**Steel track undercarriage side unit for electric carriers**

**Who needs it**
- A rental firm hires out small electric crawler carriers. Drivers are strangers to the machine and treat it hard.
- It wants one complete, geared track side. It adds the motor, cross beams and a mirrored second side.

**Performance**
- Carry 2,000 kg a side.
- Pull 19 kN at 1.7 km/h from an 11 kW four-pole brake motor (1,460 rpm).
- Mean ground pressure when laden: 35 kPa at most.
- Stand skid turns, and a stone jammed in the drive wheel, without breaking chain or frame.

**Size**
- At most 3,900 mm long and 700 mm high without the motor, and 900 mm wide with it.
- At most 1,250 kg without the motor.

**What it must fit**
- Motor: IEC 160 B5 flange, shaft 42 x 110 mm.
- Cross beams: two end flanges, 200 x 170 mm, 1,075 mm apart, centred about 300 mm above ground. Each has six M16 bolts (two rows 120 mm apart, 70 mm pitch) and two 12 mm dowels 140 mm apart.
- The fleet's spare shoes: 400 mm wide, 135 mm pitch, four M12 bolts, 104 and 80 mm apart in rows 46 mm apart.
- The fleet's road pads: four 12 mm holes in each shoe, 295 x 46 mm.

**Use and service**
- Works outdoors in mud, gravel and wet soil.
- One fitter resets track tension from outside.
- The track can be opened on site with portable tools.

**Making and cost**
- 120 units a year.
- Cost to make: 6,500 euros at most, without motor.
- The maker is a small chassis shop that cuts, welds and machines steel. Its cutting table is 2.5 m long, and it cannot roll steel sections.

## Design

**1. Loads on one side**

The laden side weighs (2,000 + 1,100) x 9.81 = 30.4 kN. On rough ground I let one roller carry half of it, 15 kN. In a skid turn at friction 0.8, the ground twists the unit by 0.8 x 30.4 x 2.7 / 4 = 16 kN m about the upright. A jammed stone has no natural limit, so something must yield.

**2. A loop between ground pressure and cutting table**

At 35 kPa, 400 mm shoes need 30.4 / (35 x 0.4) = 2.2 m on the ground. The length limit caps the loop at 60 links. I take 54: twenty lie flat, 2.7 m long, and press with 28 kPa. The beam's top plate is then 2,490 mm long and comes off the table in one piece. The sides need 2,730 mm, so a nose plate is butt-welded to each.

**3. Eighty to one in two stages**

A 23-tooth sprocket has a pitch radius of 67.5 / sin 15.65° = 250 mm. A bushing lies in every second gap, so a turn moves 11.5 links, 1.55 m. The odd tooth count brings every gap into use. At 1.7 km/h the sprocket turns at 18.2 rpm, which asks for 80:1.

- An in-line planetary drive with a motor about 600 mm long reaches 201 + 245 + 600 = 1,046 mm across. Too wide.
- One worm stage would carry 3.9 times the torque of a size 150 box. Capacity and mass go roughly with the cube of the centre distance, so it needs 235 mm centres. Its motor flange would top out at 302 + 235 + 175 = 712 mm, and the unit would weigh about 1,290 kg. Too high and too heavy.
- A 20:1 size 150 worm reducer and a 4:1 planetary final drive fit. The motor lies along the track.

The motor gives 11,000 / 152.9 = 72 N m. After the worm this is 72 x 20 x 0.86 = 1,240 N m, and at the sprocket 1,240 x 4 x 0.97 = 4,800 N m, or 19.2 kN of pull. Both gear units are catalogue items, which the cost aim decides: 120 a year does not pay for our own gearing.

**4. A stone must push the idler back**

Tooth tips stand 13 mm above the pitch circle and a bushing's radius is 17.5 mm, so a bushing that rides over rises 30.5 mm. Half a wrap then needs π x 30.5 = 96 mm more chain, and the idler must retreat 48 mm. I give it 50. A plain screw adjuster cannot yield, and a gas accumulator needs charging in a rental yard. A coil spring needs neither.

In reverse at full pull, both strands load the idler: 2 x 19.2 = 38 kN. The spring must not yield to that. With 31.75 mm wire, 13 working coils and G = 81 GPa, its rate is 375 N/mm. Compressed from 725 to 615 mm it holds 41 kN, and at full recoil 60 kN. Wire stress is then 612 MPa, or about 850 with curvature. A tie bolt holds the preload, so the resting chain does not carry it.

A 50 mm grease ram ahead of the spring sets the tension. It sees 60,000 / 1,963 = 31 MPa at full recoil, so the base O-ring has a back-up ring. Running the ram back 80 mm frees 160 mm of chain, more than a link. The valve faces a 90 mm square hatch.

Only the taut chain ends the ram's outward stroke. If the chain parts at full recoil, the spring gives (41 + 60) / 2 x 0.05 = 2.5 kJ, and the idler would shoot out of the fork. So a 25 mm spring pin stands through both guides ahead of each slide block. The guides' holes crush at about 25 x 15.9 x 345 = 137 kN each, and the four of them spend the blow in 4.6 mm. The pins shear only at about 220 kN a guide. They leave the yoke 35 mm to follow the chain's wear, 1.3 mm a link. After that a link is taken out, which brings the idler back 67 mm.

**5. Chain tension stays out of the reducer**

Full recoil with full pull loads the sprocket hub with 60 + 19 = 79 kN. If the pull rises to the track's slip, an estimated 6,000 N m or 24 kN, the load is 84 kN. A final drive for 6,000 N m and 80 kN would have nothing to spare, so this one is rated at 9,000 N m and 110 kN. Its wider gears and longer hub add about 4 kg, and it costs more. Its spindle bolts into a 31.75 mm bracket on the beam.

Ribs that taper to 10 mm would leave this bracket a modulus of about 28,800 mm³ where they run low. At 84 kN that gives about 350 MPa, past the yield of 345. So the ribs stay 60 mm deep to their ends. The weakest section is then the plate between them and the spindle, less two bolt holes: 255 x 31.75² / 6 = 42,800 mm³. It bends by 84 x 118.6 = 10 kN m, and with direct load it sees about 243 MPa.

The drive shaft is held by the reducer's hollow shaft, and its far end is a toothed coupling that floats in the final drive. A tube with two machined plates carries the reducer. The motor flange's rim clears the shoes by 38 mm.

**6. Wheels for mud**

Eight bottom rollers stand 300 mm apart. That is no multiple of 135, so they cross the chain's joints at different times. At 15 kN a roller's bronze bushes see 15,000 / (2 x 35 x 52) = 4 MPa. These rollers and the idler run in oil behind floating face seals.

Without a carrier roller, the top run's 20 mm sag would grow about fourfold, to 80 mm, and the rails would all but drag on the beam, 81 mm below. One carrier roller prevents this. Its load is light, so it has sealed ball bearings. Soil falls through a hole in the top plate beneath it.

**7. A box beam with two chassis pads**

If the unit bridges a ditch from sprocket to idler, 20 kN on the pads bends the beam by 9.4 kN m. The 9.53 mm side plates alone have a modulus of 2 x 9.53 x 218² / 6 = 151,000 mm³, so they see 62 MPa. The pads share the skid twist as push and pull, 16 / 1.075 = 15 kN. A bulkhead stands behind each end of a pad. The two front ones have slots through which the tensioner slides in.

**How each family is made**

- Shoes, links and roller halves: forged, since a year takes 6,480 shoes and 12,960 links. Functional faces and bores are machined afterwards.
- Pins, bushings and shafts: turned and hardened where they wear.
- Beam and mount: S355 plate, bar and tube, cut and welded. The reducer's seats are machined after welding, and the holes for the yoke's stop pins drilled.
- Sprocket: cut from 25.4 mm 42CrMo4 plate, teeth milled and hardened. It needs no casting pattern.
- Idler, roller covers and grease cylinder: cast, then machined.
- Bought: gear units, seals, ball bearings, bolts, grease valve.
- The unit has no cables or hoses. Grease comes from a gun.

**Assembly and service**

1. Weld and paint the beam.
2. Press the spring down on its tie bolt, add cylinder, ram, yoke and idler, and slide all in from the idler end. Drive the two stop pins through the guides.
3. Build and oil the rollers on the bench, then bolt them on.
4. Bolt in the final drive.
5. Join drive shaft, reducer and mount on the bench. Fit them, then the sprocket.
6. Press the chain on the bench, wrap it round with the idler run back, close the loop with two master pins, and bolt on the shoes.
7. Pump the track tight.

To open the track, run a master pin round to the front of the idler and vent the grease. Unbolt the shoe whose lip covers the pin, drive out its spring pin, and press the master pin out.

**Check against the brief**

- 2,000 kg a side: to be tested. By calculation the payload bends the beam to 62 MPa, and its plate yields at 355. The roller bushes see 4 MPa, and oiled bronze bears about 10 at this speed. The pads' faces lie 156 mm beside the chain's centre, and the twist from that must still be worked out before release.
- 19 kN at 1.7 km/h from 11 kW: 19.2 kN at the sprocket by calculation. The track's own friction comes off that, so the pull at the ground is to be tested. That friction may take only 0.2 kN, under 1% of the laden weight, so I expect a miss. Question for the buyer: will slightly less pull do, or is a dearer bevel-gear reducer with less loss wanted? At about 95% against the worm's 86%, it would load the idler with 38 x 95 / 86 = 42 kN in reverse, so the spring would need more preload. Such a reducer is longer, and whether the motor still clears the first cross beam must be checked. The track slips at an estimated 6,000 N m, two thirds of the final drive's rating.
- Ground pressure: met, 28 kPa.
- Skid turns: to be tested. The friction is an estimate, and the pads' welds must first be calculated for the 15 kN push and pull.
- Jammed stone: to be tested. By calculation the bracket sees about 243 MPa at 84 kN, against a yield of 345, and the hub bearings have 26 kN to spare. The slip behind that load is an estimate. The pins that catch the idler if the chain parts are to be tested too.
- Length under 3,500 mm of 3,900, height 627 mm of 700: met.
- Width: met, 790 mm of 900, with the motor's terminal box on top.
- Mass: about 1,100 kg by estimate, against 1,250. It is not shown until the parts' masses are added up and the first unit is weighed.
- Motor, cross-beam, shoe and pad interfaces: met. The motor must reach less than 686 mm behind its flange to clear the first cross beam.
- Mud and wet soil: seal life to be tested.
- Tension from outside: met, through the hatch.
- Opening on site: to be tested, at about 15 kN a link.
- 120 a year: the shop can cut, weld and machine its share, and rolls no sections. Forgings, castings and the coil spring must be bought in. Output is to be tested.
- 6,500 euros: not costed. Quotes for the bought parts and the shop's hours must be added up before release. Catalogue gear units and the plate sprocket serve it.

Two hazards stay open. The 20:1 worm does not lock, so the motor's brake alone holds the machine on a slope. The buyer must name the steepest slope, and the brake be sized for it. The reducer hangs 132 mm above the ground beside the track, where stones can strike it. Is that enough for the buyer's sites, or must a guard plate be added under it?

**The pull is still open**

The model that follows has neither the bevel-gear reducer nor the higher spring preload that goes with it. Both wait for the buyer's answer.

design.py (build123d, millimetres) builds the pieces and their assembly, and ends with product, the parts list, where each made piece names the folder of its shop programs. Its other words: bodies: what moves as one, the first standing still; joins: how the copies of a body hold; joints: a tree, each at 0 in the pose drawn; holds_by: the pair that keeps a setting, or hand, or load; flexible: thin and springy; stops: copies that meet at the end of a range; loops: pins that close a linkage; couples: gears, screws, belts and cables; springs: their two ends; order: each copy with the way it comes from, and how far; show: about six seconds of the product at work; part_of: the larger machine; carries: the load of its use; yearly: how many are made in a year; spec: the ratings, loads, sizes and flows of such a product; drives: what moves each axis; tools: tool points with their payload; unit: two parts of one bought reducer or screw; tolerances: datums, sizes and fits that matter, by piece. Part 1 of 3:

FILE: design.py
"""Steel crawler side unit with a worm reducer: x across the track, y from the sprocket to the idler, z up."""
import math
from functools import cache

from build123d import *


# ---------------------------------------------------------------- stock and fits
SHEET, BAR, PLATE, PAD, SLAB, BRACKET_T = 9.53, 12.7, 15.88, 19.05, 25.4, 31.75  # plate thicknesses
PRESS = 0.06  # a shaft over its hole in a press fit
BALL_TIGHT = 0.015  # the same for a ball bearing's turning ring
SLIP = 0.04  # a shaft under its hole where it is slid in
SHIM = 1  # a pack of shims as drawn; it is made up to suit at assembly
CLEAR = {12: 13.5, 16: 17.5}  # clearance holes
COARSE = {12: 1.75, 16: 2, 24: 3}  # thread pitches
FORGE_DRAFT, PUNCH_DRAFT, CAST_DRAFT = 5, 7, 1.2  # the second in a forging's holes
EDGE = 0.5  # cut edges that a hand meets are broken by this
UNIT_GAP = 0.2  # between the fixed and the turning parts of a bought gear unit, whose bearings, seals and teeth are not drawn
CLAMP_HOLE_D = 7  # the idler is screwed to the mill's table through these

# ---------------------------------------------------------------- chain: y from the pin to the bushing, z toward the rail
PITCH, LINKS = 135, 54
SEAT, RAIL = 29, 41  # pin centre to the shoe, and to the running face
LINK_IN, LINK_MID, LINK_OUT = 20, 37, 59  # across, from the chain's centre: the bushing's boss, the parting, the pin's boss
PIN_BOSS, BUSHING_BOSS = (25, LINK_OUT - LINK_MID, 5), (27, LINK_MID - LINK_IN, 3)  # radius, height, the rim's radius
LINK_CORNER_R, RAIL_EDGE_R, FOOT_EDGE_R, LINK_ROOT_R, LINK_BEND_R, HAUNCH_R = 5, 5, 3, 2, 14, 10
RAIL_W, RAIL_T, RAIL_LAP, RAIL_STOCK, FOOT_T, FOOT_STOCK = 30, 16, 9, 2.5, 16, 3.5  # the rail runs on past a joint by its lap
HAUNCH, HEEL, RIB_END = (9, 6, 32), (6, -17, 21), 120  # from a joint: the rail's root in the boss (y, z, and y of its hollow), the foot's (y, z, and y on the shoe), their far end
# The crank of each half, seen from the rail: (along from its own joint, out from the parting) for web, rail and foot. The foot swells round the bolts.
PIN_HALF = ([(-30, 11), (50, 11), (94, 5), (108, -4)], [(-30, RAIL_W / 2), (86, RAIL_W / 2), (106, -4)], [(-10, 15), (14, 15), (34, 27), (55, 27), (76, 15), (98, 15), (113, -4)])
BUSHING_HALF = ([(-30, 10), (39, 10), (91, 3), (105, -4)], [(-30, RAIL_W / 2), (85, RAIL_W / 2), (105, -4)], [(-10, 15), (31, 15), (55, 9), (88, 9), (104, -4)])
LINK_RELIEF, LINK_FACED = 1.5, 33  # the pin end's lapping face is machined so deep, and so far from its joint
WINDOW, WINDOW_Z = (28, 30, 9), 5  # wide, high, corner
NUT_SEAT, NUT_POCKET = 16, (27, 18, 4)  # under the pin's centre; wide, high, corner
PIN_D, PIN_L = 22, 122
BUSHING_D, BUSHING_BORE, BUSHING_L = 35, 22.4, 83
COUNTERBORE_D, COUNTERBORE_END, CHAIN_SEAL_T, CHAIN_SEAL_BACK = 36, 44.5, 3.7, 1.6
MASTER_HEAD_D, MASTER_HEAD_T, MASTER_TAIL, COTTER_D, COTTER_L = 28, 4, 10, 4, 32
MASTER_BUSHING_L = 2 * LINK_MID
SPACER_T = (BUSHING_L - MASTER_BUSHING_L) / 2
BOLT_ROWS, BOLT_WIDE, BOLT_NARROW, SHOE_BOLT_HOLE, SHOE_BOLT_L = 46, 104, 80, 13, 35
SHOE_BOLTS = [(BOLT_WIDE / 2, (PITCH - BOLT_ROWS) / 2), (BOLT_NARROW / 2, (PITCH + BOLT_ROWS) / 2)]
TRACK_NUT = (21, 19, 10)
SHOE_W, SHOE_T, GROUSER_H, GROUSER_TIP, GROUSER_BASE, GROUSER_STEP = 400, 7, 16, 8, 14, 52
LIP_R, LIP_ANGLE, LIP_ROOT, TAIL_START, TAIL_END = 33, 45, 8, 19, 7
MUD_SLOTS, MUD_SLOT_W = (61, 43), 20
PAD_HOLES, PAD_HOLE_D = 295, 12
NOTCH_X, NOTCH_W, NOTCH_R = 39, 38, 7  # at the lip's tip
PIN_Z = SEAT + SHOE_T + GROUSER_H

# ---------------------------------------------------------------- sprocket and final drive
TEETH = 23  # a bushing lies in every second gap
LINK_TURN = 720 / TEETH
PITCH_R = PITCH / 2 / math.sin(math.radians(LINK_TURN / 2))
AXLE_Z = PIN_Z + PITCH_R
TOOTH_TOP, GAP_R, FLANK_ANGLE = 13, 18, 30
SPROCKET_HOLES, SPROCKET_HOLE_D, SPROCKET_HOLE_R = 6, 56, 178
FINAL_RATIO, FINAL_SPAN = 4, 90  # the span runs from the spindle's mounting face to the sprocket's
HUB_D, HUB_PILOT_L, HUB_L, HUB_COVER_T = 220, 28, 91, 12
HUB_COVER_SCREWS, HUB_COVER_PCD, HUB_PLUG_PCD = 12, 194, 130
HUB_FLANGE_D, HUB_FLANGE_T, HUB_BOLTS, HUB_PCD, HUB_BACK_D = 290, 22, 9, 262, 230
SPINDLE_FLANGE_D, SPINDLE_FLANGE_T, PILOT_D, PILOT_L, SPINDLE_NECK_D, SPINDLE_L = 245, 28, 160, 46, 110, 142
SPINDLE_D, SPINDLE_BORE, SPINDLE_NUT, LABYRINTH = 140, 96, (168, 12), (200, 212, 8)
SUN_D, SUN_W, SUN_SHAFT_D, SLEEVE_D, SLEEVE_L, SUN_FLOAT = 50, 48, 40, 76, 48, 0.5

# ---------------------------------------------------------------- drive shaft and the reducer's mount
SHAFT_D, SHAFT_NECK_D, SHAFT_COLLAR_T, SHAFT_SHORT, KEY, KEY_L = 50, 46, 10, 6, (14, 9, 5.5), 180  # key: wide, high, sunk
SPLINE_MODULE, SPLINE_TEETH, SPLINE_ANGLE, SPLINE_W, SPLINE_SUNK, BACKLASH = 2, 27, 25, 30, 3, 0.2  # the final drive's gear coupling
SPLINE_R = SPLINE_MODULE * SPLINE_TEETH / 2
RETAINER_D, RETAINER_T, DRAW_BOLT_L, SHAFT_TAP_L = 68, 16, 45, 30
MOUNT_TUBE_D, MOUNT_TUBE_WALL = 273.05, 6.35  # 10 inch pipe
MOUNT_SEAT_D, MOUNT_SEAT_SUNK = 284, 1
MOUNT_FLANGE, MOUNT_FLANGE_T, MOUNT_BOLT_SQUARE, MOUNT_CORNER_R, ACCESS_D = 300, 17.5, 236, 27, 30

# ---------------------------------------------------------------- reducer NMRV 150, about its output axis
REDUCER_X, REDUCER_HALF, CENTRES, WORM_RATIO = -414, 94, 150, 20
BOX_HALF, BOX_LOW, BOX_HIGH, FOOT_HALF = 170, -170, 230, 92
SHELL_HALF, SHELL_INSET = 76, 12
TOP_PAD, BOTTOM_PAD, PAD_CHAMFER, TAG_RECESS = (76, 75), (74, 74), 10, (40, 20, 1)  # along, high
FOOT_HOLE_D, FOOT_ACROSS, FOOT_INSET, FOOT_WALL = 18, 145, 50, 14  # NMRV 150 feet, 240 x 145
TOP_POCKET, BOTTOM_POCKET, POCKET_FLOOR, POCKET_R = (54, 50), (50, 50), 56, 10
FIN_H, FIN_TIP, FIN_BASE, FIN_STEP, FIN_FIRST, SPINE_HALF = 6, 7, 11, 50, -80, 7
SIDE_FINS, SIDE_FIN_L, SIDE_FIN_H, SIDE_BOSS_D = (174, 189, 204), 156, 8, 38
CAP_BOSS_R, FLANGE_BOSS_R, PLUG_Y, PLUG_BOSS_D, PLUG_THREAD = 55, 75, 70, 30, (16, 1.5)
LEVEL_AT = (-70, 140)  # the oil stands at this sight glass, so that the worm and its bearings dip into it
ROOM_HALF, ROOM_WALL, ROOM_NECK, ROOM_SHOULDER, ROOM_CORNER = 62, 12, 84, 100, 62
COVER_D, COVER_PCD, COVER_SCREWS = 280, 254, 8
MOUNT_PCD, MOUNT_BOLTS, MOUNT_TAP_L, SPIGOT_D, SPIGOT_L, MOUNT_SIZE = 215, 8, 21, 180, 3, 340  # NMRV 150 side face, 8 x M12 on 215 round a spigot of 180 h8
WORM_R, WORM_FROM, WORM_TO, WORM_JOURNALS, WORM_COLLAR = 27, -140, 193, (45, 60), (68, 10)
WHEEL_R, RIM_W, RIM_BORE, WHEEL_WEB = 128, 50, 194, 24
QUILL_L, QUILL_D, QUILL_HUB_D = 200, 90, 104
MOTOR_BORE, MOTOR_BORE_L, MOTOR_KEY = 42.05, 96, (12, 8, 5)  # 42 E8, for the 42 k6 x 110 shaft of an IEC 160 motor
CAP_D, CAP_T, CAP_SUNK = 80, 10, 2
FLANGE_D, FLANGE_T, FLANGE_L, FLANGE_PCD, FLANGE_HOLE_D, FLANGE_RECESS = 350, 15, 44, 300, 18, (250.04, 6)  # IEC 160 B5, its register 250 G7
NECK_D, NECK_T, NECK_L, CONE_D, CONE_WALL, NECK_PCD = 176, 14, 8, 256, 20, 126
FLANGE_RIBS, FLANGE_RIB_T, FLANGE_RIB_R = 6, 8, 152

# ---------------------------------------------------------------- beam
BEAM_HALF, BEAM_LOW, BEAM_HIGH, BEAM_FROM, BEAM_JOINT, BEAM_TO = 137, 193, 411, 310, 2640, 3040
BEAM_IN = BEAM_HALF - SHEET
TOP_HALF, TOP_L, TOP_NOTCH = 131, 2490, (116, 225)
FLANGE_BAR_W, FLANGE_BAR_X = 69.85, 80
END_HALF, END_LOW, END_CHAMFER = 149, 152, 16
HATCH_Y, HATCH = 1878, 90
NOSE_SLOPE, NOSE_TIP = 2830, 48
NOSE_RIBS, NOSE_RIB = (2690, 2820), [(0, 97), (48, 53), (32, 16)]  # the upper half of a rib: out from the nose, and up from the rib's middle
BEAD = 10  # leg of the welds along the roller flanges and round the reducer's mount
CHASSIS_PADS, BULKHEAD_OFFSET = (1000, 2075), 85  # a bulkhead stands behind each end of a pad, this far from its middle
BULKHEADS, BULKHEAD_LOW, BULKHEAD_HOLE_D, SCALLOP = (650, CHASSIS_PADS[0] - BULKHEAD_OFFSET, CHASSIS_PADS[0] + BULKHEAD_OFFSET), 225, 100, 12
FRONT_BULKHEADS, FRONT_BULKHEAD_HOLE = (CHASSIS_PADS[1] - BULKHEAD_OFFSET, CHASSIS_PADS[1] + BULKHEAD_OFFSET), (204, 172)
CHASSIS_PAD, CHASSIS_BOLT_STEP, CHASSIS_BOLT_ROWS, DOWEL_D = (200, 170), 70, 120, 12
GUIDE_W, GUIDE_T, GUIDE_L, GUIDE_INSET, GUIDE_MITRE = 44.45, 15.875, 830, 10, 30  # flat bar, set back from the nose's tip
YOKE_STOP_D, YOKE_STOP_L, YOKE_STOP_INSET = 25, 100, 40  # a spring pin through both guides, so far from their ends
GUIDE_PLAY, SIDE_PLAY = 1.5, 2  # the play that a welded fork needs
BRACKET_HALF, BRACKET_RIB, BRACKET_RIB_Z, STIFFENER_L = 145, (170, 75), 75, 100
DIRT_HOLE = (140, 144, 12)  # under the carrier roller: along, across, corner
CARRIER_Y, CARRIER_TOP, LUG_X, LUG_W, LUG_OVER, GUSSET_TOP = 1480, 510, 80, 90, 22, 8

# ---------------------------------------------------------------- rollers and idler, about their axes
ROLLERS = [425 + 300 * k for k in range(8)]
ROLLER_R, ROLLER_FLANGE_R, ROLLER_WAIST_R, ROLLER_WAIST, ROLLER_GAUGE, WHEEL_HALF = 55, 67, 46, 15, LINK_MID + RAIL_W / 2 + 2, 76
ROLLER_FLANGE_T, ROLLER_FLANK, ROLLER_HUB_R, ROLLER_BEVEL, ROLLER_STOCK = 16, 3, 36, 6, 1.5
ROLLER_Z = PIN_Z + RAIL + ROLLER_R
AXLE_D, AXLE_END_D, AXLE_HALF, AXLE_COLLAR, AXLE_PLAY, END_FLOAT = 35, 30, 113, (43, 16), 0.1, 0.5
AXLE_PIN_D, AXLE_PIN_L, AXLE_PIN_X, AXLE_RING, AXLE_GROOVE = 8, 60, 103, (26.5, 2), (92, 2.65, 26.7)  # O-ring: bore, cord; its groove: from, wide, floor
OIL_THREAD, OIL_TAP_L, OIL_PLUG_L, OIL_PLUG_R, OIL_GROOVE_W, OIL_GROOVE_TO = (8, 1), 10, 8, 21.5, 4, 18.7
BUSH_D, BUSH_FLANGE, BUSH_SEAT_X = 45, (49.6, 4), 57
BUSH_END = BUSH_SEAT_X + BUSH_FLANGE[1]
BUSH_RING_BORE, BUSH_RING_T, BUSH_RING_W, BUSH_RING_GAP, RING_GROOVE_D, RING_GROOVE_W = 50, 2, 4.6, 14, 53, 2.15  # retaining ring DIN 472 50 x 2, and its groove
FACE_SEAL, TORIC_SEAT_R, TORIC_CORD, TORIC_X, BLOCK_X = (38, 54, 12), 22.2, 6, 8, 79
SEAL_LIP, SEAL_GROOVE, SEAL_RAMP = 1.5, (2, 0.5), 10  # a face seal's seat: retaining lip, the groove behind it (wide, deep), and the ramp's angle
SEAL_X = (WHEEL_HALF + BLOCK_X) / 2  # where the two seal rings meet
AXLE_SHOULDER = SEAL_X + FACE_SEAL[2]
SEAL_DEPTH, RAMP_FROM = AXLE_SHOULDER - BLOCK_X, SEAL_LIP + SEAL_GROOVE[0]
RAMP_END_R = FACE_SEAL[1] / 2 - (SEAL_DEPTH - RAMP_FROM) * math.tan(math.radians(SEAL_RAMP))
COVER_R, COVER_TOP, COVER_HALF, COVER_EAR, COVER_BOLTS, COVER_BOLT_X = 33, BEAM_LOW - BAR - ROLLER_Z, 60, 22, 94, 97
SPOT_FACE_D, SPOT_FACE_SUNK = 22, 1.5
CARRIER_R, CARRIER_FLANGE, CARRIER_HALF, CARRIER_BORE, CARRIER_BEARING, CARRIER_BEARING_X = 40, (47, 30), 70, 44, (25, 52, 15), 39
CARRIER_SEAL, CARRIER_SEAL_X, CARRIER_MAZE, CARRIER_CAP_D = (35, 52, 7), 57, (62, 5), 72  # the labyrinth's counterbore: across, deep
CARRIER_Z, CARRIER_AXLE_D, CARRIER_SEAT_D = CARRIER_TOP - CARRIER_R, 31, CARRIER_BEARING[1] - BALL_TIGHT
IDLER_R, IDLER_HALF, IDLER_RIM_R, IDLER_FLANGE, IDLER_WEB, IDLER_HUB_R = 180, 50, 162, (198, 32), 16, 38
RUN_CLEAR = 0.2  # between the rails and the idler or carrier roller
IDLER_PIN_R = math.hypot(IDLER_R + RUN_CLEAR + RAIL, PITCH / 2)
SAG, LIFT_OFF = 20, 140  # of the top run; the bottom run leaves the floor this far before the idler

# ---------------------------------------------------------------- tensioner
ARM_W, ARM_H, ARM_FRONT, ARM_BACK, ARM_BOLTS, ARM_CHAMFER = round(BEAM_IN - SIDE_PLAY - BLOCK_X, 1), 63.5, 45, 215, 32, 4
YOKE_HALF, YOKE_T, YOKE_RECESS_D, YOKE_SUNK, ARM_TAP_L = 120, 50.8, 26, 13, 25
RAM_D, RAM_PLAY, ROD_L, PISTON_L, PISTON_NOSE = 50, 0.1, 615, 70, (36, 14)
CUP_SEAL, CUP_Y, WEAR_BAND, WEAR_BANDS_Y, WIPER = (40, 50, 8), 19, (47, 50, 10), (33, 54), (50, 60, 7)
CYLINDER_D, CYLINDER_L, CYLINDER_FLANGE_D, CYLINDER_FLANGE_T = 70, 260, 138, 40
PORT_Y, PORT_THREAD, PORT_MOUTH, PORT_TAP_L, FEED_D, VENT_R = 22, (16, 1.5), (17, 11), 28, 5, 41
STOP_PIN_D, STOP_PIN_AT, VALVE_THREAD = 5, (62, 8), (13, 25)  # the valve's thread lies between these depths
SEAT_D, SEAT_T, SEAT_SPIGOT, SEAT_RECESS, SEAT_PCD, SEAT_BOLTS, SEAT_PILOT = 162, 26, (93, 24), (54, 17), 110, 4, (58, 30, 44)
SEAT_PIN_D, SEAT_PIN_L, SEAT_PIN_HOLE = 10, 24, 13
BASE_T, BASE_SPIGOT_L, BASE_CORD, BACK_UP_T = 12, 14, 3, 1.4  # a back-up ring keeps the O-ring out of the gap
ADJUST, RECOIL = 80, 50  # 48 of recoil lets the bushings ride over the sprocket's teeth
SPRING_D, SPRING_WIRE, SPRING_L, SPRING_FREE, SPRING_COILS = 160, 31.75, 615, 725, 13  # 41 kN as fitted, which holds the idler out at full pull in reverse; 60 kN at full recoil
TIE_L, TIE_HOLE_D, TIE_NUT_T, STOP_TUBE_D, STOP_TUBE_BORE, SPRING_PLATE_HOLE = 730, 24.5, 21.5, 38.1, 25.4, 60
STOP_TUBE_L = SPRING_L - 2 * SEAT_SPIGOT[1] - TIE_NUT_T - RECOIL


# ================================================================ the chain's path
def chain_path(idler_y, sag):
    """The line of the pin centres as (y, z): along the floor, round the idler, over the carrier roller and round the sprocket."""
    def arc(y, r, start, end):
        return [(y + r * math.sin(a), AXLE_Z - r * math.cos(a)) for a in (start + (end - start) * k / 400 for k in range(401))]

    def span(a, b):
        return [(a[0] + (b[0] - a[0]) * t, a[1] + (b[1] - a[1]) * math.sin(math.pi * t / 2) ** 2 - sag * math.sin(math.pi * t) ** 2) for t in (k / 100 for k in range(1, 101))]

    rise = math.atan2(LIFT_OFF, PITCH_R) - math.acos(IDLER_PIN_R / math.hypot(LIFT_OFF, PITCH_R))
    crest = CARRIER_TOP + RUN_CLEAR + RAIL
    idler, sprocket = arc(idler_y, IDLER_PIN_R, -rise, math.pi), arc(0, PITCH_R, math.pi, 2 * math.pi)
    return [(idler_y - LIFT_OFF, PIN_Z), *idler, *span(idler[-1], (CARRIER_Y + PITCH, crest)), (CARRIER_Y - PITCH, crest),
            *span((CARRIER_Y - PITCH, crest), sprocket[0]), *sprocket[1:], (idler_y, PIN_Z)]


def chain_pins(idler_y, sag, first_y):
    """The pins, a pitch apart along that line from one on the floor; the last meets the first when the loop closes."""
    pins, line = [(first_y, PIN_Z)], chain_path(idler_y, sag)
    behind = pins[0]
    for ahead in line:
        while len(pins) <= LINKS and math.dist(ahead, pins[-1]) >= PITCH:
            step = math.dist(ahead, behind)
            way = [(a - b) / step for a, b in zip(ahead, behind)]
            along = sum((b - p) * w for b, p, w in zip(behind, pins[-1], way))
            reach = math.sqrt(along ** 2 - math.dist(behind, pins[-1]) ** 2 + PITCH ** 2) - along
            behind = (behind[0] + reach * way[0], behind[1] + reach * way[1])
            pins.append(behind)
        behind = ahead
    return pins


def closing(slack, low, high):
    """The value between low and high at which a falling slack is nil."""
    for _ in range(28):
        middle = (low + high) / 2
        low, high = (middle, high) if slack(middle) > 0 else (low, middle)
    return low


def headings(pins):
    return [math.degrees(math.atan2(b[1] - a[1], b[0] - a[0])) for a, b in zip(pins, pins[1:])]


GROUND_LINK = 10  # the link in the middle of the bottom run, counted from the sprocket
GROUND_Y = GROUND_LINK * PITCH
IDLER_Y = closing(lambda y: chain_pins(y, SAG, GROUND_Y)[-1][0] - GROUND_Y, 2800, 3000)
PINS = chain_pins(IDLER_Y, SAG, GROUND_Y)
HEADINGS = headings(PINS)

# Along the tensioner, from the idler back
YOKE_Y = IDLER_Y - ARM_BACK
PISTON_Y = YOKE_Y - YOKE_T - ROD_L - PISTON_L
CYLINDER_Y = PISTON_Y - ADJUST - BASE_SPIGOT_L
SPRING_Y = CYLINDER_Y - BASE_T - SEAT_T - SPRING_L
SPRING_PLATE_Y = SPRING_Y - SEAT_T - SLAB

# Along the drive, from the sprocket out to the reducer
HUB_FACE = -SLAB / 2
SPINDLE_X = HUB_FACE - FINAL_SPAN
BRACKET_X, SPINDLE_END = SPINDLE_X - BRACKET_T, SPINDLE_X - SPINDLE_L
MOUNT_X = REDUCER_X + REDUCER_HALF - MOUNT_SEAT_SUNK
MOUNT_TUBE_L = BRACKET_X - MOUNT_FLANGE_T - MOUNT_X - PLATE
QUILL_END = REDUCER_X + QUILL_L / 2
SHAFT_FROM, SHAFT_TO = QUILL_END - QUILL_L + SHAFT_SHORT, SPINDLE_END + SPLINE_SUNK + SPLINE_W
KEY_X = (SHAFT_FROM + QUILL_END) / 2

UP = (Align.CENTER, Align.CENTER, Align.MIN)
DOWN = (Align.CENTER, Align.CENTER, Align.MAX)


# ================================================================ sketch helpers
def circle_of(count, pcd, start=0.0):
    return [(pcd / 2 * math.cos(math.radians(start + 360 * k / count)), pcd / 2 * math.sin(math.radians(start + 360 * k / count))) for k in range(count)]


MOUNT_HOLES = circle_of(MOUNT_BOLTS, MOUNT_PCD, 180 / MOUNT_BOLTS)  # the final drive's spindle has the same circle, for M16
BRACKET_HOLES = [(u * MOUNT_BOLT_SQUARE / 2, v * MOUNT_BOLT_SQUARE / 2) for u in (1, -1) for v in (1, -1)]
HUB_HOLES = circle_of(HUB_BOLTS, HUB_PCD)
SEAT_HOLES = circle_of(SEAT_BOLTS, SEAT_PCD, 45)
WEB_CLAMP_HOLES = circle_of(6, IDLER_RIM_R + IDLER_HUB_R)


def section(*points):
    """The half section of a round piece about z. A point is (r, z), or (r, z, c) with its corner chamfered by c."""
    corners = []
    for k, point in enumerate(points):
        here = Vector(point[:2])
        ends = (points[k - 1], points[(k + 1) % len(points)])
        corners += [here + (Vector(end[:2]) - here).normalized() * point[2] for end in ends] if len(point) == 3 else [here]
    with BuildSketch(Plane.XZ) as sketch:
        Polygon(*corners, align=None)
    return sketch.sketch


def both_ends(*points):
    """The outline of a symmetric piece, from the points of its upper half."""
    return [*points, *((p[0], -p[1], *p[2:]) for p in reversed(points))]


def wrapped(plane, *circles):
    """The outline that runs anticlockwise round circles (x, y, r); a negative r is a hollow corner."""
    lines = []
    for (x0, y0, r0), (x1, y1, r1) in zip(circles, circles[1:] + circles[:1]):
        a = math.atan2(y1 - y0, x1 - x0) - math.acos((r0 - r1) / math.hypot(x1 - x0, y1 - y0))
        lines.append((Vector(x0 + r0 * math.cos(a), y0 + r0 * math.sin(a)), Vector(x1 + r1 * math.cos(a), y1 + r1 * math.sin(a))))
    with BuildSketch(plane) as sketch:
        with BuildLine():
            for (start, end), (following, _) in zip(lines, lines[1:] + lines[:1]):
                Line(start, end)
                TangentArc(end, following, tangent=end - start)
        make_face()
    return sketch.sketch


def tapped(size, depth):
    """A blind tapped hole from z = 0 down: the thread, then the tap drill's run-out and point."""
    core, deep = (size - COARSE[size]) / 2, depth + 3 * COARSE[size]
    with BuildPart() as hole:
        revolve(section((0, 0), (size / 2, 0), (size / 2, -depth), (core, -depth), (core, -deep), (0, -deep - core * math.tan(math.radians(20)))))
    return hole.part


def ring(bore, outside, width, edge=0.0):
    """A plain ring standing on z = 0."""
    c = (edge,) if edge else ()
    with BuildPart() as piece:
        revolve(section((bore / 2, 0, *c), (outside / 2, 0, *c), (outside / 2, width, *c), (bore / 2, width, *c)))
    return piece.part


def rims(plate, windows=False):
    """The cut edges on both faces of a plate that lies flat: those of its outline, and of its windows if asked."""
    faces = plate.faces().sort_by(Axis.Z)
    return [edge for face in (faces[0], faces[-1]) for wire in (face.wires() if windows else [face.outer_wire()]) for edge in wire.edges()]


def keyway(bore, key):
    """The outline of a hub's keyway toward +x."""
    with BuildSketch() as sketch:
        Rectangle(bore / 2 + key[1] - key[2] + 0.3, key[0], align=(Align.MIN, Align.CENTER))
    return sketch.sketch


# ================================================================ chain
def lip_point(r, angle):
    return (-r * math.sin(math.radians(angle)), -r * math.cos(math.radians(angle)))


SHOE_TAIL = [(PITCH - TAIL_START, -SEAT), (PITCH - TAIL_END, -LIP_R - 1)]


@cache
def shoe_forging():
    """The triple-grouser section, with its mud slots and notches punched hot. Its lip curls round the pin, over the tail of the shoe ahead. Forged, not rolled"""
    face, tip = -SEAT - SHOE_T, -PIN_Z
    grousers = [(PITCH / 2 + k * GROUSER_STEP + side * w / 2, z) for k in (1, 0, -1)
                for side, w, z in ((1, GROUSER_BASE, face), (1, GROUSER_TIP, tip), (-1, GROUSER_TIP, tip), (-1, GROUSER_BASE, face))]
    with BuildPart() as shoe:
        with BuildSketch(Plane.YZ) as profile:
            with BuildLine():
                Polyline((0, SHOE_T - LIP_R), (LIP_ROOT, -SEAT), *SHOE_TAIL, *grousers[1:], (0, -LIP_R))
                ThreePointArc(*(lip_point(LIP_R, a) for a in (0, LIP_ANGLE / 2, LIP_ANGLE)))
                Line(lip_point(LIP_R, LIP_ANGLE), lip_point(LIP_R - SHOE_T, LIP_ANGLE))
                ThreePointArc(*(lip_point(LIP_R - SHOE_T, a) for a in (LIP_ANGLE, LIP_ANGLE / 2, 0)))
            make_face()
            fillet([v for v in profile.vertices() if abs(v.Y - face) < 0.01], 3)
            fillet([v for v in profile.vertices() if abs(v.Y - tip) < 0.01], 1.5)
        extrude(amount=SHOE_W / 2 + 5, both=True)
        lean = math.tan(math.radians(FORGE_DRAFT))
        with BuildSketch(Plane.XZ):
            Polygon(*((side * (SHOE_W / 2 + (z + SEAT) * lean), z) for side, z in ((-1, tip - 1), (1, tip - 1), (1, 0), (-1, 0))), align=None)
        extrude(amount=2 * PITCH, both=True, mode=Mode.INTERSECT)
        with BuildSketch(Plane.XY.offset(-SEAT)):
            for (_, y), slot in zip(SHOE_BOLTS, MUD_SLOTS):
                with Locations((0, y)):
                    SlotOverall(slot, MUD_SLOT_W)
        extrude(amount=SHOE_T + 1, dir=(0, 0, -1), taper=-PUNCH_DRAFT, mode=Mode.SUBTRACT)
        with BuildSketch(Plane.XY.offset(lip_point(LIP_R - SHOE_T, LIP_ANGLE)[1] + 0.5)):  # room for the links
            with Locations((NOTCH_X, LIP_ROOT - 2), (-NOTCH_X, LIP_ROOT - 2)):
                RectangleRounded(NOTCH_W, 2 * LIP_R, NOTCH_R, align=(Align.CENTER, Align.MAX))
        extrude(amount=LIP_R, dir=(0, 0, -1), taper=-FORGE_DRAFT, mode=Mode.SUBTRACT)
    return shoe.part


SHOE_HOLES = [(side * across, y, d) for x, y in SHOE_BOLTS for across, d in ((x, SHOE_BOLT_HOLE), (PAD_HOLES / 2, PAD_HOLE_D)) for side in (1, -1)]


def make_shoe():
    with BuildPart() as shoe:
        add(shoe_forging())
        for x, y, d in SHOE_HOLES:
            with Locations((x, y)):
                Hole(d / 2)
    return shoe.part


def link_rib(outline, crank, edge=0):
    """Web, rail or foot of half a link: its outline stands on the parting at x = 0, and is cut down to the line of the crank."""
    with BuildPart() as rib:
        extrude(wrapped(Plane.YZ, *outline), RAIL_W, dir=(1, 0, 0), taper=FORGE_DRAFT)
        with BuildSketch():
            with BuildLine():
                line = FilletPolyline(*((x, y) for y, x in crank), radius=LINK_BEND_R)
                Polyline(line @ 1, (crank[-1][1], crank[0][0]), line @ 0)
            make_face()
        extrude(amount=PITCH, both=True, mode=Mode.INTERSECT)
        if edge:
            crown = [line for face in rib.faces() if face.normal_at().X > 0.2 for line in face.edges()]
            fillet([line for line in crown if crown.count(line) == 1 and line.center().X > 0.01], edge)
    return rib.part


def inside_corners(part):
    """The edges where two faces meet in a sharp hollow."""
    sides = {}
    for face in part.faces():
        for edge in face.edges():
            sides.setdefault(edge, []).append(face.normal_at(edge @ 0.5))
    return [edge for edge in part.edges() if sides[edge][0].get_angle(sides[edge][-1]) > 5 and edge.is_interior]


def link_half(boss, cranks):
    """What lies on one side of the parting: a round boss on the joint, and a thin web between a rail and a foot that run out toward the next joint."""
    r, (boss_r, boss_h, rim_r), (web, rail, foot), (root_y, root_z, hollow), (heel_y, heel_z, sole_y) = LINK_CORNER_R, boss, cranks, HAUNCH, HEEL
    top, under, instep, sole = RAIL + RAIL_STOCK, RAIL - RAIL_T, FOOT_T - SEAT - r, r - SEAT - FOOT_STOCK
    with BuildPart() as half:
        with BuildSketch(Plane.YZ):
            Circle(boss_r)
        extrude(amount=boss_h, taper=FORGE_DRAFT)
        fillet(half.edges().sort_by(Axis.X)[-1], rim_r)
        add(link_rib([(root_y, -2 * r, r), (boss_r, instep - r, r), (RIB_END, instep - r, r), (RIB_END, under + r, r), (root_y, under + r, r)], web))
        add(link_rib([(-root_y, root_z, HAUNCH_R), (root_y, root_z, HAUNCH_R), (hollow, under - HAUNCH_R, -HAUNCH_R), (RIB_END, under + r, r), (RIB_END, top - r, r),
                      (HAUNCH_R - RAIL_LAP, top - HAUNCH_R, HAUNCH_R)], rail, RAIL_EDGE_R))
        add(link_rib([(heel_y, heel_z, r), (sole_y, sole, r), (RIB_END, sole, r), (RIB_END, instep, r)], foot, FOOT_EDGE_R))
        fillet(inside_corners(half.part), LINK_ROOT_R)
    return half.part


@cache
def link_forging():
    """A right-hand link as forged, with its windows punched: the pin end lies outside the parting, the bushing end inside it."""
    with BuildPart() as link:
        with Locations((LINK_MID, 0)):
            add(link_half(PIN_BOSS, PIN_HALF))
        with Locations(Location((LINK_MID, PITCH), 180)):
            add(link_half(BUSHING_BOSS, BUSHING_HALF))
        with BuildSketch(Plane.YZ.offset(LINK_MID)):
            with Locations(*((y, WINDOW_Z) for _, y in SHOE_BOLTS)):
                RectangleRounded(*WINDOW)
        extrude(amount=RAIL_W / 2, both=True, taper=-PUNCH_DRAFT, mode=Mode.SUBTRACT)
    return link.part


@cache
def make_right_link():
    with BuildPart() as link:
        add(link_forging())
        with Locations((0, 0, -SEAT)):  # shoe seat and rail
            Box(4 * PITCH, 4 * PITCH, SEAT + RAIL, align=UP, mode=Mode.INTERSECT)
        with Locations((LINK_MID, LINK_FACED - PITCH / 2)):  # lapping face
            Box(2 * LINK_RELIEF, PITCH, PITCH, mode=Mode.SUBTRACT)
        with Locations(Plane((LINK_MID, 0, 0), z_dir=(-1, 0, 0))):
            Hole(COUNTERBORE_D / 2, COUNTERBORE_END - LINK_MID)
        for x, y, d in ((COUNTERBORE_END, 0, PIN_D), (LINK_IN, PITCH, BUSHING_D)):
            with Locations(Plane((x, y, 0), z_dir=(-1, 0, 0))):
                CounterSinkHole(d / 2, d / 2 + EDGE, counter_sink_angle=90)
        with BuildSketch(Plane.YZ):  # flat seats for the nuts
            with Locations(*((y, -NUT_SEAT) for _, y in SHOE_BOLTS)):
                RectangleRounded(*NUT_POCKET, align=(Align.CENTER, Align.MIN))
        extrude(amount=PITCH, mode=Mode.SUBTRACT)
        with Locations(*((x, y, -SEAT) for x, y in SHOE_BOLTS)):
            Cylinder(SHOE_BOLT_HOLE / 2, SEAT, align=UP, mode=Mode.SUBTRACT)
    return link.part


def make_left_link():
    with BuildPart() as link:
        add(mirror(make_right_link(), Plane.YZ, mode=Mode.PRIVATE))
    return link.part


def make_track_pin():
    with BuildPart() as pin:
        revolve(section(*both_ends((0, PIN_L / 2), ((PIN_D + PRESS) / 2, PIN_L / 2, 1))))
    return pin.part


COTTER_X = LINK_OUT + COTTER_D


def make_master_pin():
    """A light press fit, with a head and a spring pin, so that the loop can be opened."""
    r = (PIN_D + PRESS / 2) / 2
    with BuildPart() as pin:
        revolve(section((0, -LINK_OUT - MASTER_HEAD_T), (MASTER_HEAD_D / 2, -LINK_OUT - MASTER_HEAD_T, 1), (MASTER_HEAD_D / 2, -LINK_OUT), (r, -LINK_OUT),
                        (r, LINK_OUT + MASTER_TAIL, 1), (0, LINK_OUT + MASTER_TAIL)))
        with Locations((0, 0, COTTER_X)):
            Cylinder(COTTER_D / 2, 2 * PIN_D, rotation=(90, 0, 0), mode=Mode.SUBTRACT)
    return pin.part


def make_track_bushing(length=BUSHING_L):
    with BuildPart() as bushing:
        revolve(section(*both_ends((BUSHING_BORE / 2, length / 2, 0.5), ((BUSHING_D + PRESS) / 2, length / 2, 1))))
    return bushing.part


def make_master_bushing():
    """Flush with its links, so that it drops in between the next pair."""
    return make_track_bushing(MASTER_BUSHING_L)


def make_master_spacer():
    """Makes the master bushing up to a full one's length, so that the seal is squeezed as in any other joint."""
    with BuildPart() as spacer:
        revolve(section((BUSHING_BORE / 2, 0), (BUSHING_D / 2, 0), (BUSHING_D / 2, SPACER_T, 1), (BUSHING_BORE / 2, SPACER_T)))
    return spacer.part


# ================================================================ sprocket and drive
def tooth_gap(stock=0.0):
    """The gap on +x, by its upper half: the mouth, the point where the flank meets the bushing's seat, and the root."""
    flank, r = math.radians(FLANK_ANGLE), GAP_R - stock
    touch = (PITCH_R - r * math.sin(flank), r * math.cos(flank))
    return (touch[0] + 2 * TOOTH_TOP * math.cos(flank), touch[1] + 2 * TOOTH_TOP * math.sin(flank)), touch, (PITCH_R - r, 0)


def sprocket_outline(stock):
    mouth, touch, root = tooth_gap(stock)
    with BuildSketch() as gap:
        with BuildLine():
            Polyline(touch, mouth, (mouth[0], -mouth[1]), (touch[0], -touch[1]))
            ThreePointArc((touch[0], -touch[1]), root, touch)
        make_face()
    with BuildSketch() as wheel:
        Circle(PITCH_R + TOOTH_TOP)
        with PolarLocations(0, TEETH):
            add(gap.sketch, mode=Mode.SUBTRACT)
    return wheel.sketch


def make_sprocket(stock=0.0):
    """Cut from plate, with milled and hardened teeth; such sprockets are more often cast"""
    with BuildPart() as sprocket:
        extrude(sprocket_outline(stock), SLAB)
        Hole(HUB_D / 2)
        with Locations(*HUB_HOLES):
            Hole(CLEAR[16] / 2)
        with PolarLocations(SPROCKET_HOLE_R, SPROCKET_HOLES):
            Hole(SPROCKET_HOLE_D / 2)
    return sprocket.part


def spline_outline(root, tip, thinner):
    """The involute teeth of the gear coupling, one of them centred on +x."""
    alpha = math.radians(SPLINE_ANGLE)

    def flank(side, r, tooth=0):
        a = math.acos(SPLINE_R * math.cos(alpha) / r)
        half = math.pi / 2 / SPLINE_TEETH - thinner / 2 / SPLINE_R + math.tan(alpha) - alpha - math.tan(a) + a
        turn = 2 * math.pi * tooth / SPLINE_TEETH + side * half
        return (r * math.cos(turn), r * math.sin(turn))

    with BuildSketch() as outline:
        with BuildLine():
            for k in range(SPLINE_TEETH):
                ThreePointArc(*(flank(-1, r, k) for r in (root, SPLINE_R, tip)))
                Line(flank(-1, tip, k), flank(1, tip, k))
                ThreePointArc(*(flank(1, r, k) for r in (tip, SPLINE_R, root)))
                Line(flank(1, root, k), flank(-1, root, k + 1))
        make_face()
    return outline.sketch


def shaft_blank():
    r, tip, neck, collar = (SHAFT_D - SLIP) / 2, SPLINE_R + SPLINE_MODULE, SHAFT_NECK_D / 2, QUILL_END + SHAFT_COLLAR_T
    with BuildPart() as shaft:
        revolve(section((0, SHAFT_FROM), (r, SHAFT_FROM, 1), (r, QUILL_END), (tip, QUILL_END), (tip, collar), (neck, collar, 2), (neck, SHAFT_TO - SPLINE_W, 2),
                        (tip, SHAFT_TO - SPLINE_W), (tip, SHAFT_TO, 1), (0, SHAFT_TO)))
    return shaft.part


def make_drive_shaft():
    """Turned from bar that is bought quenched and tempered. Only the reducer's hollow shaft carries it: its teeth float in the final drive's sleeve."""
    with BuildSketch(Plane.XY.offset(SHAFT_TO)) as gaps:
        Circle(SPLINE_R + 2 * SPLINE_MODULE)
        add(spline_outline(SPLINE_R - 1.25 * SPLINE_MODULE, SPLINE_R + 1.25 * SPLINE_MODULE, BACKLASH), mode=Mode.SUBTRACT)
    with BuildPart() as shaft:
        add(shaft_blank())
        extrude(gaps.sketch, -SPLINE_W - 2, mode=Mode.SUBTRACT)
        with BuildSketch(Plane((SHAFT_D / 2 - KEY[2], 0, KEY_X), x_dir=(0, 0, 1), z_dir=(1, 0, 0))):
            SlotOverall(KEY_L, KEY[0])
        extrude(amount=KEY[1], mode=Mode.SUBTRACT)
        with Locations(Pos(0, 0, SHAFT_FROM) * Rot(180, 0, 0)):
            add(tapped(16, SHAFT_TAP_L), mode=Mode.SUBTRACT)
    return shaft.part


def make_retainer():
    return ring(CLEAR[16], RETAINER_D, RETAINER_T, 0.5)


def make_outer_plate():
    with BuildPart() as plate:
        with BuildSketch():
            RectangleRounded(MOUNT_SIZE, MOUNT_SIZE, 3)
            Circle(SPIGOT_D / 2 + 1, mode=Mode.SUBTRACT)
            with Locations((-LEVEL_AT[0], LEVEL_AT[1])):  # shows the sight glass
                Circle(PLUG_BOSS_D / 2 + 1, mode=Mode.SUBTRACT)
        extrude(amount=PLATE)
        chamfer(rims(plate, windows=True), EDGE)
        with Locations(*MOUNT_HOLES):
            Hole(CLEAR[12] / 2)
    return plate.part


def reducer_plate_blank():
    with BuildPart() as plate:
        with BuildSketch():
            RectangleRounded(MOUNT_SIZE, MOUNT_SIZE, 3)
            Circle(SPIGOT_D / 2, mode=Mode.SUBTRACT)
        extrude(amount=PLATE)
        chamfer(rims(plate), EDGE)
    return plate.part


def make_reducer_plate():
    """The reducer's seat and the register for its spigot are milled from one zero, after the mount is welded."""
    with BuildPart() as plate:
        add(reducer_plate_blank())
        Cylinder(MOUNT_SEAT_D / 2, MOUNT_SEAT_SUNK, align=UP, mode=Mode.SUBTRACT)
        with Locations(*MOUNT_HOLES):
            Hole(CLEAR[12] / 2)
    return plate.part


def make_mount_tube():
    return ring(MOUNT_TUBE_D - 2 * MOUNT_TUBE_WALL, MOUNT_TUBE_D, MOUNT_TUBE_L)


def make_mount_flange(thick=MOUNT_FLANGE_T):
    """Faced and bored after welding, to sit on the final drive's pilot. The large holes clear the spindle's bolts, and let a driver through to the reducer's."""
    with BuildPart() as plate:
        with BuildSketch():
            RectangleRounded(MOUNT_FLANGE, MOUNT_FLANGE, MOUNT_CORNER_R)
            Circle(PILOT_D / 2, mode=Mode.SUBTRACT)
        extrude(amount=thick)
        chamfer(rims(plate), EDGE)
        with Locations(*MOUNT_HOLES):
            Hole(ACCESS_D / 2)
        with Locations(*BRACKET_HOLES):
            Hole(16 / 2)
    return plate.part


# ================================================================ final drive, a bought unit; z is the product's x
SPINDLE_FRONT, HUB_END, SUN_X = SPINDLE_X + SPINDLE_FLANGE_T, HUB_FACE + HUB_L, SPINDLE_NUT[1] + UNIT_GAP


def final_drive_spindle():
    """The fixed part, which carries the planets."""
    pilot, neck, sleeve, bore = PILOT_D / 2 - SLIP, SPINDLE_NECK_D / 2, SLEEVE_D / 2 + SUN_FLOAT, SPINDLE_BORE / 2
    (lip_in, lip_out, lip_h), (nut_d, nut_t) = LABYRINTH, SPINDLE_NUT
    with BuildPart() as spindle:
        revolve(section((sleeve, SPINDLE_END), (neck, SPINDLE_END, 2), (neck, SPINDLE_X - PILOT_L, 4), (pilot, SPINDLE_X - PILOT_L, 1), (pilot, SPINDLE_X),
                        (SPINDLE_FLANGE_D / 2, SPINDLE_X, 1), (SPINDLE_FLANGE_D / 2, SPINDLE_FRONT, 1), (lip_out / 2, SPINDLE_FRONT), (lip_out / 2, SPINDLE_FRONT + lip_h),
                        (lip_in / 2, SPINDLE_FRONT + lip_h), (lip_in / 2, SPINDLE_FRONT), (SPINDLE_D / 2, SPINDLE_FRONT), (SPINDLE_D / 2, 0), (nut_d / 2, 0), (nut_d / 2, nut_t),
                        (SUN_SHAFT_D / 2 + 1, nut_t), (SUN_SHAFT_D / 2 + 1, 0), (bore, 0), (bore, SPINDLE_X - PILOT_L), (sleeve, SPINDLE_END + SLEEVE_L)))
        with Locations(*((x, y, SPINDLE_FRONT) for x, y in MOUNT_HOLES)):
            Hole(16 / 2, SPINDLE_FLANGE_T)
    return spindle.part


def final_drive_hub():
    """The turning part, with the ring gear. A labyrinth shields the floating face seal between it and the spindle."""
    pilot, drum, journal, back, seam = (HUB_D - SLIP) / 2, HUB_D / 2 - 1, SPINDLE_D / 2 + UNIT_GAP, SPINDLE_FRONT + 1, HUB_END - HUB_COVER_T
    (lip_in, lip_out, lip_h), nut, sun, rear = LABYRINTH, SPINDLE_NUT[0] / 2 + 1, SUN_D / 2 + 2 * SUN_FLOAT, HUB_FACE - HUB_FLANGE_T
    with BuildPart() as hub:
        revolve(section((journal, back), (lip_in / 2 - 1, back), (lip_in / 2 - 1, back + lip_h), (lip_out / 2 + 1, back + lip_h), (lip_out / 2 + 1, back), (HUB_BACK_D / 2, back, 1),
                        (HUB_BACK_D / 2, rear, 3), (HUB_FLANGE_D / 2, rear, 1), (HUB_FLANGE_D / 2, HUB_FACE, 1), (pilot, HUB_FACE), (pilot, HUB_FACE + HUB_PILOT_L),
                        (drum, HUB_FACE + HUB_PILOT_L + 2), (drum, seam - 1), (drum - 1, seam), (drum, seam + 1), (drum, HUB_END, 3), (0, HUB_END), (0, SUN_X + SUN_W + UNIT_GAP),
                        (sun, SUN_X + SUN_W + UNIT_GAP), (sun, SUN_X), (nut, SUN_X), (nut, -UNIT_GAP), (journal, -UNIT_GAP)))
        with Locations(*((x, y, HUB_FACE) for x, y in HUB_HOLES)):
            Hole(16 / 2, HUB_FLANGE_T)
        with Locations((0, 0, HUB_END)):
            with PolarLocations(HUB_COVER_PCD / 2, HUB_COVER_SCREWS):
                add(sunk_head(8), mode=Mode.SUBTRACT)
            with PolarLocations(HUB_PLUG_PCD / 2, 2, 0, 180):  # oil level and drain plugs
                add(sunk_head(10), mode=Mode.SUBTRACT)
    return hub.part


def final_drive_sun():
    """The input: it floats between the planets and two thrust faces, and its greased, toothed sleeve takes up what the reducer is out of line."""
    r, top, bore = SLEEVE_D / 2, SPINDLE_END + SLEEVE_L, SPLINE_R - SPLINE_MODULE
    with BuildPart() as sun:
        revolve(section((bore + 3, SPINDLE_END), (r, SPINDLE_END, 1), (r, top, 4), (SUN_SHAFT_D / 2, top), (SUN_SHAFT_D / 2, SUN_X), (SUN_D / 2, SUN_X), (SUN_D / 2, SUN_X + SUN_W),
                        (0, SUN_X + SUN_W), (0, SPINDLE_END + 2), (bore, SPINDLE_END + 2)))
        extrude(Pos(0, 0, SPINDLE_END) * spline_outline(bore, SPLINE_R + 1.25 * SPLINE_MODULE, 0), SPLINE_W + 2 * SPLINE_SUNK, mode=Mode.SUBTRACT)
    return sun.part


# ================================================================ reducer, a bought unit
CORNERS = [(side, z, way, pad, pocket) for side in (1, -1) for z, way, pad, pocket in ((BOX_HIGH, 1, TOP_PAD, TOP_POCKET), (BOX_LOW, -1, BOTTOM_PAD, BOTTOM_POCKET))]
WORM_PLANE = Plane((0, 0, CENTRES), x_dir=(1, 0, 0), z_dir=(0, 1, 0))
FOOT_HOLES = [(x, side * (BOX_HALF - FOOT_INSET)) for x in (FOOT_ACROSS / 2, -FOOT_ACROSS / 2) for side in (1, -1)]
END_HOLES = {side: [(x, z) for x in (FOOT_ACROSS / 2, -FOOT_ACROSS / 2) for z in (BOX_LOW + FOOT_INSET, BOX_HIGH - FOOT_INSET)[:count]] for side, count in ((-1, 2), (1, 1))}
PLUG_FACES = [Plane((0, PLUG_Y, BOX_HIGH)), Plane((0, PLUG_Y, BOX_LOW), z_dir=(0, 0, -1)), Plane((-SHELL_HALF - SIDE_FIN_H, *LEVEL_AT), z_dir=(-1, 0, 0))]  # breather, drain, level
PLUG_L, PLUG_HOLE_L = 12, 36


def side_planes(x):
    return [Plane((side * x, 0, 0), x_dir=(0, side, 0), z_dir=(side, 0, 0)) for side in (1, -1)]

def housing_outside():
    """The finned casting with its feet, bosses and side covers."""
    half, low, high = BOX_HALF - SHELL_INSET, BOX_LOW + SHELL_INSET, BOX_HIGH - SHELL_INSET
    middle, fin_slope = (0, (low + high) / 2), math.degrees(math.atan2(FIN_H, (FIN_BASE - FIN_TIP) / 2))
    fins = [Location((side * half, FIN_FIRST + k * FIN_STEP), -90 * side) for side in (1, -1) for k in range(5)]
    fins += [Location((k * FIN_STEP, z), turn) for k in (-1, 0, 1) for z, turn in ((high, 0), (low, 180))]
    with BuildPart() as box:
        with BuildSketch(Plane.YZ):  # finned shell
            with Locations(middle):
                Rectangle(2 * half, high - low)
            with Locations(*fins):
                Trapezoid(FIN_BASE, FIN_H, fin_slope, align=(Align.CENTER, Align.MIN))
        extrude(amount=SHELL_HALF, both=True, taper=CAST_DRAFT)
        with BuildSketch(Plane.YZ):  # spine along the parting
            with Locations(middle):
                RectangleRounded(2 * (half + FIN_H + 1), high - low + 2 * (FIN_H + 1), 2 * PAD_CHAMFER)
        extrude(amount=SPINE_HALF, both=True, taper=3)
        with BuildSketch(Plane.YZ):  # four feet
            for side, z, way, (along, tall), _ in CORNERS:
                corner = [(-along, -tall), (0, -tall), (0, -PAD_CHAMFER), (-PAD_CHAMFER, 0), (-along, 0)]
                Polygon(*[(side * (BOX_HALF + u), z + way * v) for u, v in corner][::side * way], align=None)
        extrude(amount=FOOT_HALF, both=True)
        with BuildSketch(*side_planes(SHELL_HALF - 1)):  # fins along the worm, and the boss among them
            with Locations(*((0, z) for z in SIDE_FINS)):
                SlotOverall(SIDE_FIN_L, FIN_TIP + 1)
        extrude(amount=SIDE_FIN_H + 1, taper=8)
        with Locations(*(plane.location * Pos(0, SIDE_FINS[-1] - SIDE_FIN_H) for plane in side_planes(SHELL_HALF + SIDE_FIN_H + 1))):
            Cylinder(SIDE_BOSS_D / 2, FOOT_WALL, align=DOWN)
        with BuildSketch(*side_planes(FOOT_HALF)):  # pockets for the foot bolts' nuts
            for end, z, way, _, (along, tall) in CORNERS:
                with Locations((end * (BOX_HALF - FOOT_WALL - along / 2), z - way * (FOOT_WALL + tall / 2))):
                    RectangleRounded(along, tall, POCKET_R)
        extrude(amount=POCKET_FLOOR - FOOT_HALF, taper=2, mode=Mode.SUBTRACT)
        with Locations(Rot(0, 90, 0)):  # side covers and their spigots
            Cylinder(COVER_D / 2, 2 * REDUCER_HALF)
            Cylinder(SPIGOT_D / 2 - SLIP, 2 * (REDUCER_HALF + SPIGOT_L))
        for plane, r in ((WORM_PLANE, FLANGE_BOSS_R), (WORM_PLANE.reverse(), CAP_BOSS_R)):
            with Locations(plane.offset(BOX_HALF)):
                Cylinder(r, FOOT_WALL + 2, align=DOWN)
        with Locations(*PLUG_FACES):
            Cylinder(PLUG_BOSS_D / 2, FOOT_WALL + 2, align=DOWN)
    return box.part


def reducer_housing():
    wall, floor, roof = (v - SHELL_INSET - ROOM_WALL for v in (BOX_HALF, -BOX_LOW, BOX_HIGH))
    right = [(ROOM_CORNER, -floor), (wall, -ROOM_CORNER), (wall, ROOM_SHOULDER), (ROOM_NECK, ROOM_SHOULDER), (ROOM_NECK, roof)]
    with BuildPart() as box:
        add(housing_outside())
        with BuildSketch(Plane.YZ) as room:  # for wheel and worm
            Polygon(*right, *((-y, z) for y, z in reversed(right)), align=None)
            fillet(room.vertices(), 12)
        extrude(amount=ROOM_HALF, both=True, mode=Mode.SUBTRACT)
        Cylinder(QUILL_D / 2 + UNIT_GAP, QUILL_L, rotation=(0, 90, 0), mode=Mode.SUBTRACT)
        with Locations(WORM_PLANE):
            for d, align in zip(WORM_JOURNALS, (DOWN, UP)):
                Cylinder(d / 2 + UNIT_GAP, BOX_HALF, align=align, mode=Mode.SUBTRACT)
            with Locations((0, 0, -BOX_HALF)):
                Cylinder(CAP_D / 2, CAP_SUNK + CAP_T, align=UP, mode=Mode.SUBTRACT)
        with Locations(*side_planes(REDUCER_HALF)):
            with Locations(*MOUNT_HOLES):
                add(tapped(12, MOUNT_TAP_L), mode=Mode.SUBTRACT)
            with PolarLocations(COVER_PCD / 2, COVER_SCREWS):
                add(sunk_head(10), mode=Mode.SUBTRACT)
        with Locations(*(Plane((x, side * BOX_HALF, z), z_dir=(0, side, 0)) for side in (1, -1) for x, z in END_HOLES[side]),
                       *(Plane((x, y, z), z_dir=(0, 0, way)) for z, way in ((BOX_HIGH, 1), (BOX_LOW, -1)) for x, y in FOOT_HOLES)):
            Hole(FOOT_HOLE_D / 2, FOOT_WALL + 4)
        with Locations(*PLUG_FACES):
            Hole(PLUG_THREAD[0] / 2, PLUG_HOLE_L)
        with Locations((0, PAD_CHAMFER + TAG_RECESS[1] - BOX_HALF, BOX_HIGH)):  # recess in the rear top foot
            Box(*TAG_RECESS, align=DOWN, mode=Mode.SUBTRACT)
    return box.part


def flange_rib():
    with BuildPart() as rib:
        with BuildSketch(Plane.XZ):
            Polygon((NECK_D / 2 - 2, NECK_L - 3), (FLANGE_RIB_R, FLANGE_L - FLANGE_T + 1), (CONE_D / 2 - 8, FLANGE_L - FLANGE_T + 1), (NECK_D / 2 - 2, NECK_L + 2), align=None)
        extrude(amount=FLANGE_RIB_T / 2, both=True)
    return rib.part


def motor_flange():
    """IEC 160 B5; z = 0 lies on the housing."""
    bore, back, floor = WORM_JOURNALS[1] / 2 + UNIT_GAP, FLANGE_L - FLANGE_T, FLANGE_L - FLANGE_RECESS[1]
    with BuildPart() as flange:
        revolve(section((bore, 0), (NECK_D / 2 - 1, 0), (NECK_D / 2, NECK_L), (CONE_D / 2, back), (FLANGE_D / 2, back), (FLANGE_D / 2, FLANGE_L), (FLANGE_RECESS[0] / 2, FLANGE_L, 0.5),
                        (FLANGE_RECESS[0] / 2, floor), (CONE_D / 2 - CONE_WALL / 2, floor), (NECK_D / 2 - CONE_WALL / 2, NECK_T), (bore, NECK_T, 1)))
        with PolarLocations(0, FLANGE_RIBS):
            add(flange_rib())
        with Locations(*((x, y, NECK_T) for x, y in circle_of(4, NECK_PCD, 45))):
            add(cap_screw(10, NECK_T))
        with Locations(*circle_of(4, FLANGE_PCD, 45)):
            Hole(FLANGE_HOLE_D / 2)
    return flange.part


def worm():
    """Two starts, case-hardened and ground; drawn at its pitch diameter."""
    (rear, front), (collar_d, collar_t), shoulder, floor = WORM_JOURNALS, WORM_COLLAR, ROOM_NECK - UNIT_GAP, WORM_TO - MOTOR_BORE_L
    with BuildPart() as shaft:
        revolve(section((0, WORM_FROM), (rear / 2, WORM_FROM, 1), (rear / 2, -shoulder), (WORM_R, -shoulder), (WORM_R, shoulder - collar_t), (collar_d / 2, shoulder - collar_t),
                        (collar_d / 2, shoulder), (front / 2, shoulder), (front / 2, WORM_TO, 1), (MOTOR_BORE / 2, WORM_TO, 1), (MOTOR_BORE / 2, floor), (0, floor)))
        extrude(Pos(0, 0, WORM_TO) * keyway(MOTOR_BORE, MOTOR_KEY), -MOTOR_BORE_L, mode=Mode.SUBTRACT)
    return shaft.part


def wheel_rim():
    """Bronze, 40 teeth; its throat wraps the worm, so that they touch along a line."""
    with BuildPart() as rim:
        revolve(section(*both_ends((RIM_BORE / 2, RIM_W / 2), (WHEEL_R, RIM_W / 2, 3))))
        Torus(CENTRES, WORM_R + UNIT_GAP, mode=Mode.SUBTRACT)
    return rim.part


def hollow_shaft():
    """Bore 50 H8 with a 14 keyway, and the web that the rim is cast on."""
    shoulder = ROOM_HALF - UNIT_GAP
    with BuildPart() as shaft:
        revolve(section(*both_ends((SHAFT_D / 2, QUILL_L / 2, 1), (QUILL_D / 2, QUILL_L / 2, 1), (QUILL_D / 2, shoulder), (QUILL_HUB_D / 2, shoulder),
                                   (QUILL_HUB_D / 2, WHEEL_WEB / 2, 4), (RIM_BORE / 2, WHEEL_WEB / 2))))
        extrude(keyway(SHAFT_D, KEY), QUILL_L, both=True, mode=Mode.SUBTRACT)
    return shaft.part


# ================================================================ beam; its plates are drawn flat, with the product's y or x along x
def side_outline():
    with BuildSketch() as outline:
        with Locations((BEAM_FROM, BEAM_LOW)):
            Rectangle(BEAM_JOINT - BEAM_FROM, BEAM_HIGH - BEAM_LOW, align=Align.MIN)
    return outline.sketch


def make_inner_side():
    with BuildPart() as plate:
        extrude(side_outline(), SHEET)
        chamfer(rims(plate), EDGE)
    return plate.part


def make_outer_side():
    with BuildPart() as plate:
        with BuildSketch():
            add(side_outline())
            with Locations((HATCH_Y, AXLE_Z)):  # hatch to the grease valve
                RectangleRounded(HATCH, HATCH, 6, mode=Mode.SUBTRACT)
        extrude(amount=SHEET)
        chamfer(rims(plate, windows=True), EDGE)
    return plate.part


def make_nose_plate():
    """The fork at the idler end. It is butt-welded on, since the whole side is longer than the cutting table"""
    with BuildPart() as plate:
        with BuildSketch() as outline:
            Polygon((BEAM_JOINT, BEAM_LOW), (NOSE_SLOPE, BEAM_LOW), (BEAM_TO, AXLE_Z - NOSE_TIP), (BEAM_TO, AXLE_Z + NOSE_TIP),
                    (NOSE_SLOPE, BEAM_HIGH), (BEAM_JOINT, BEAM_HIGH), align=None)
            fillet(outline.vertices().group_by(Axis.X)[-1], 5)
        extrude(amount=SHEET)
        chamfer(rims(plate), EDGE)
    return plate.part


def make_nose_rib():
    """Stands outside the nose, and keeps the fork from spreading."""
    with BuildPart() as plate:
        with BuildSketch():
            Polygon(*reversed(both_ends(*NOSE_RIB)), align=None)
        extrude(amount=SHEET)
    return plate.part
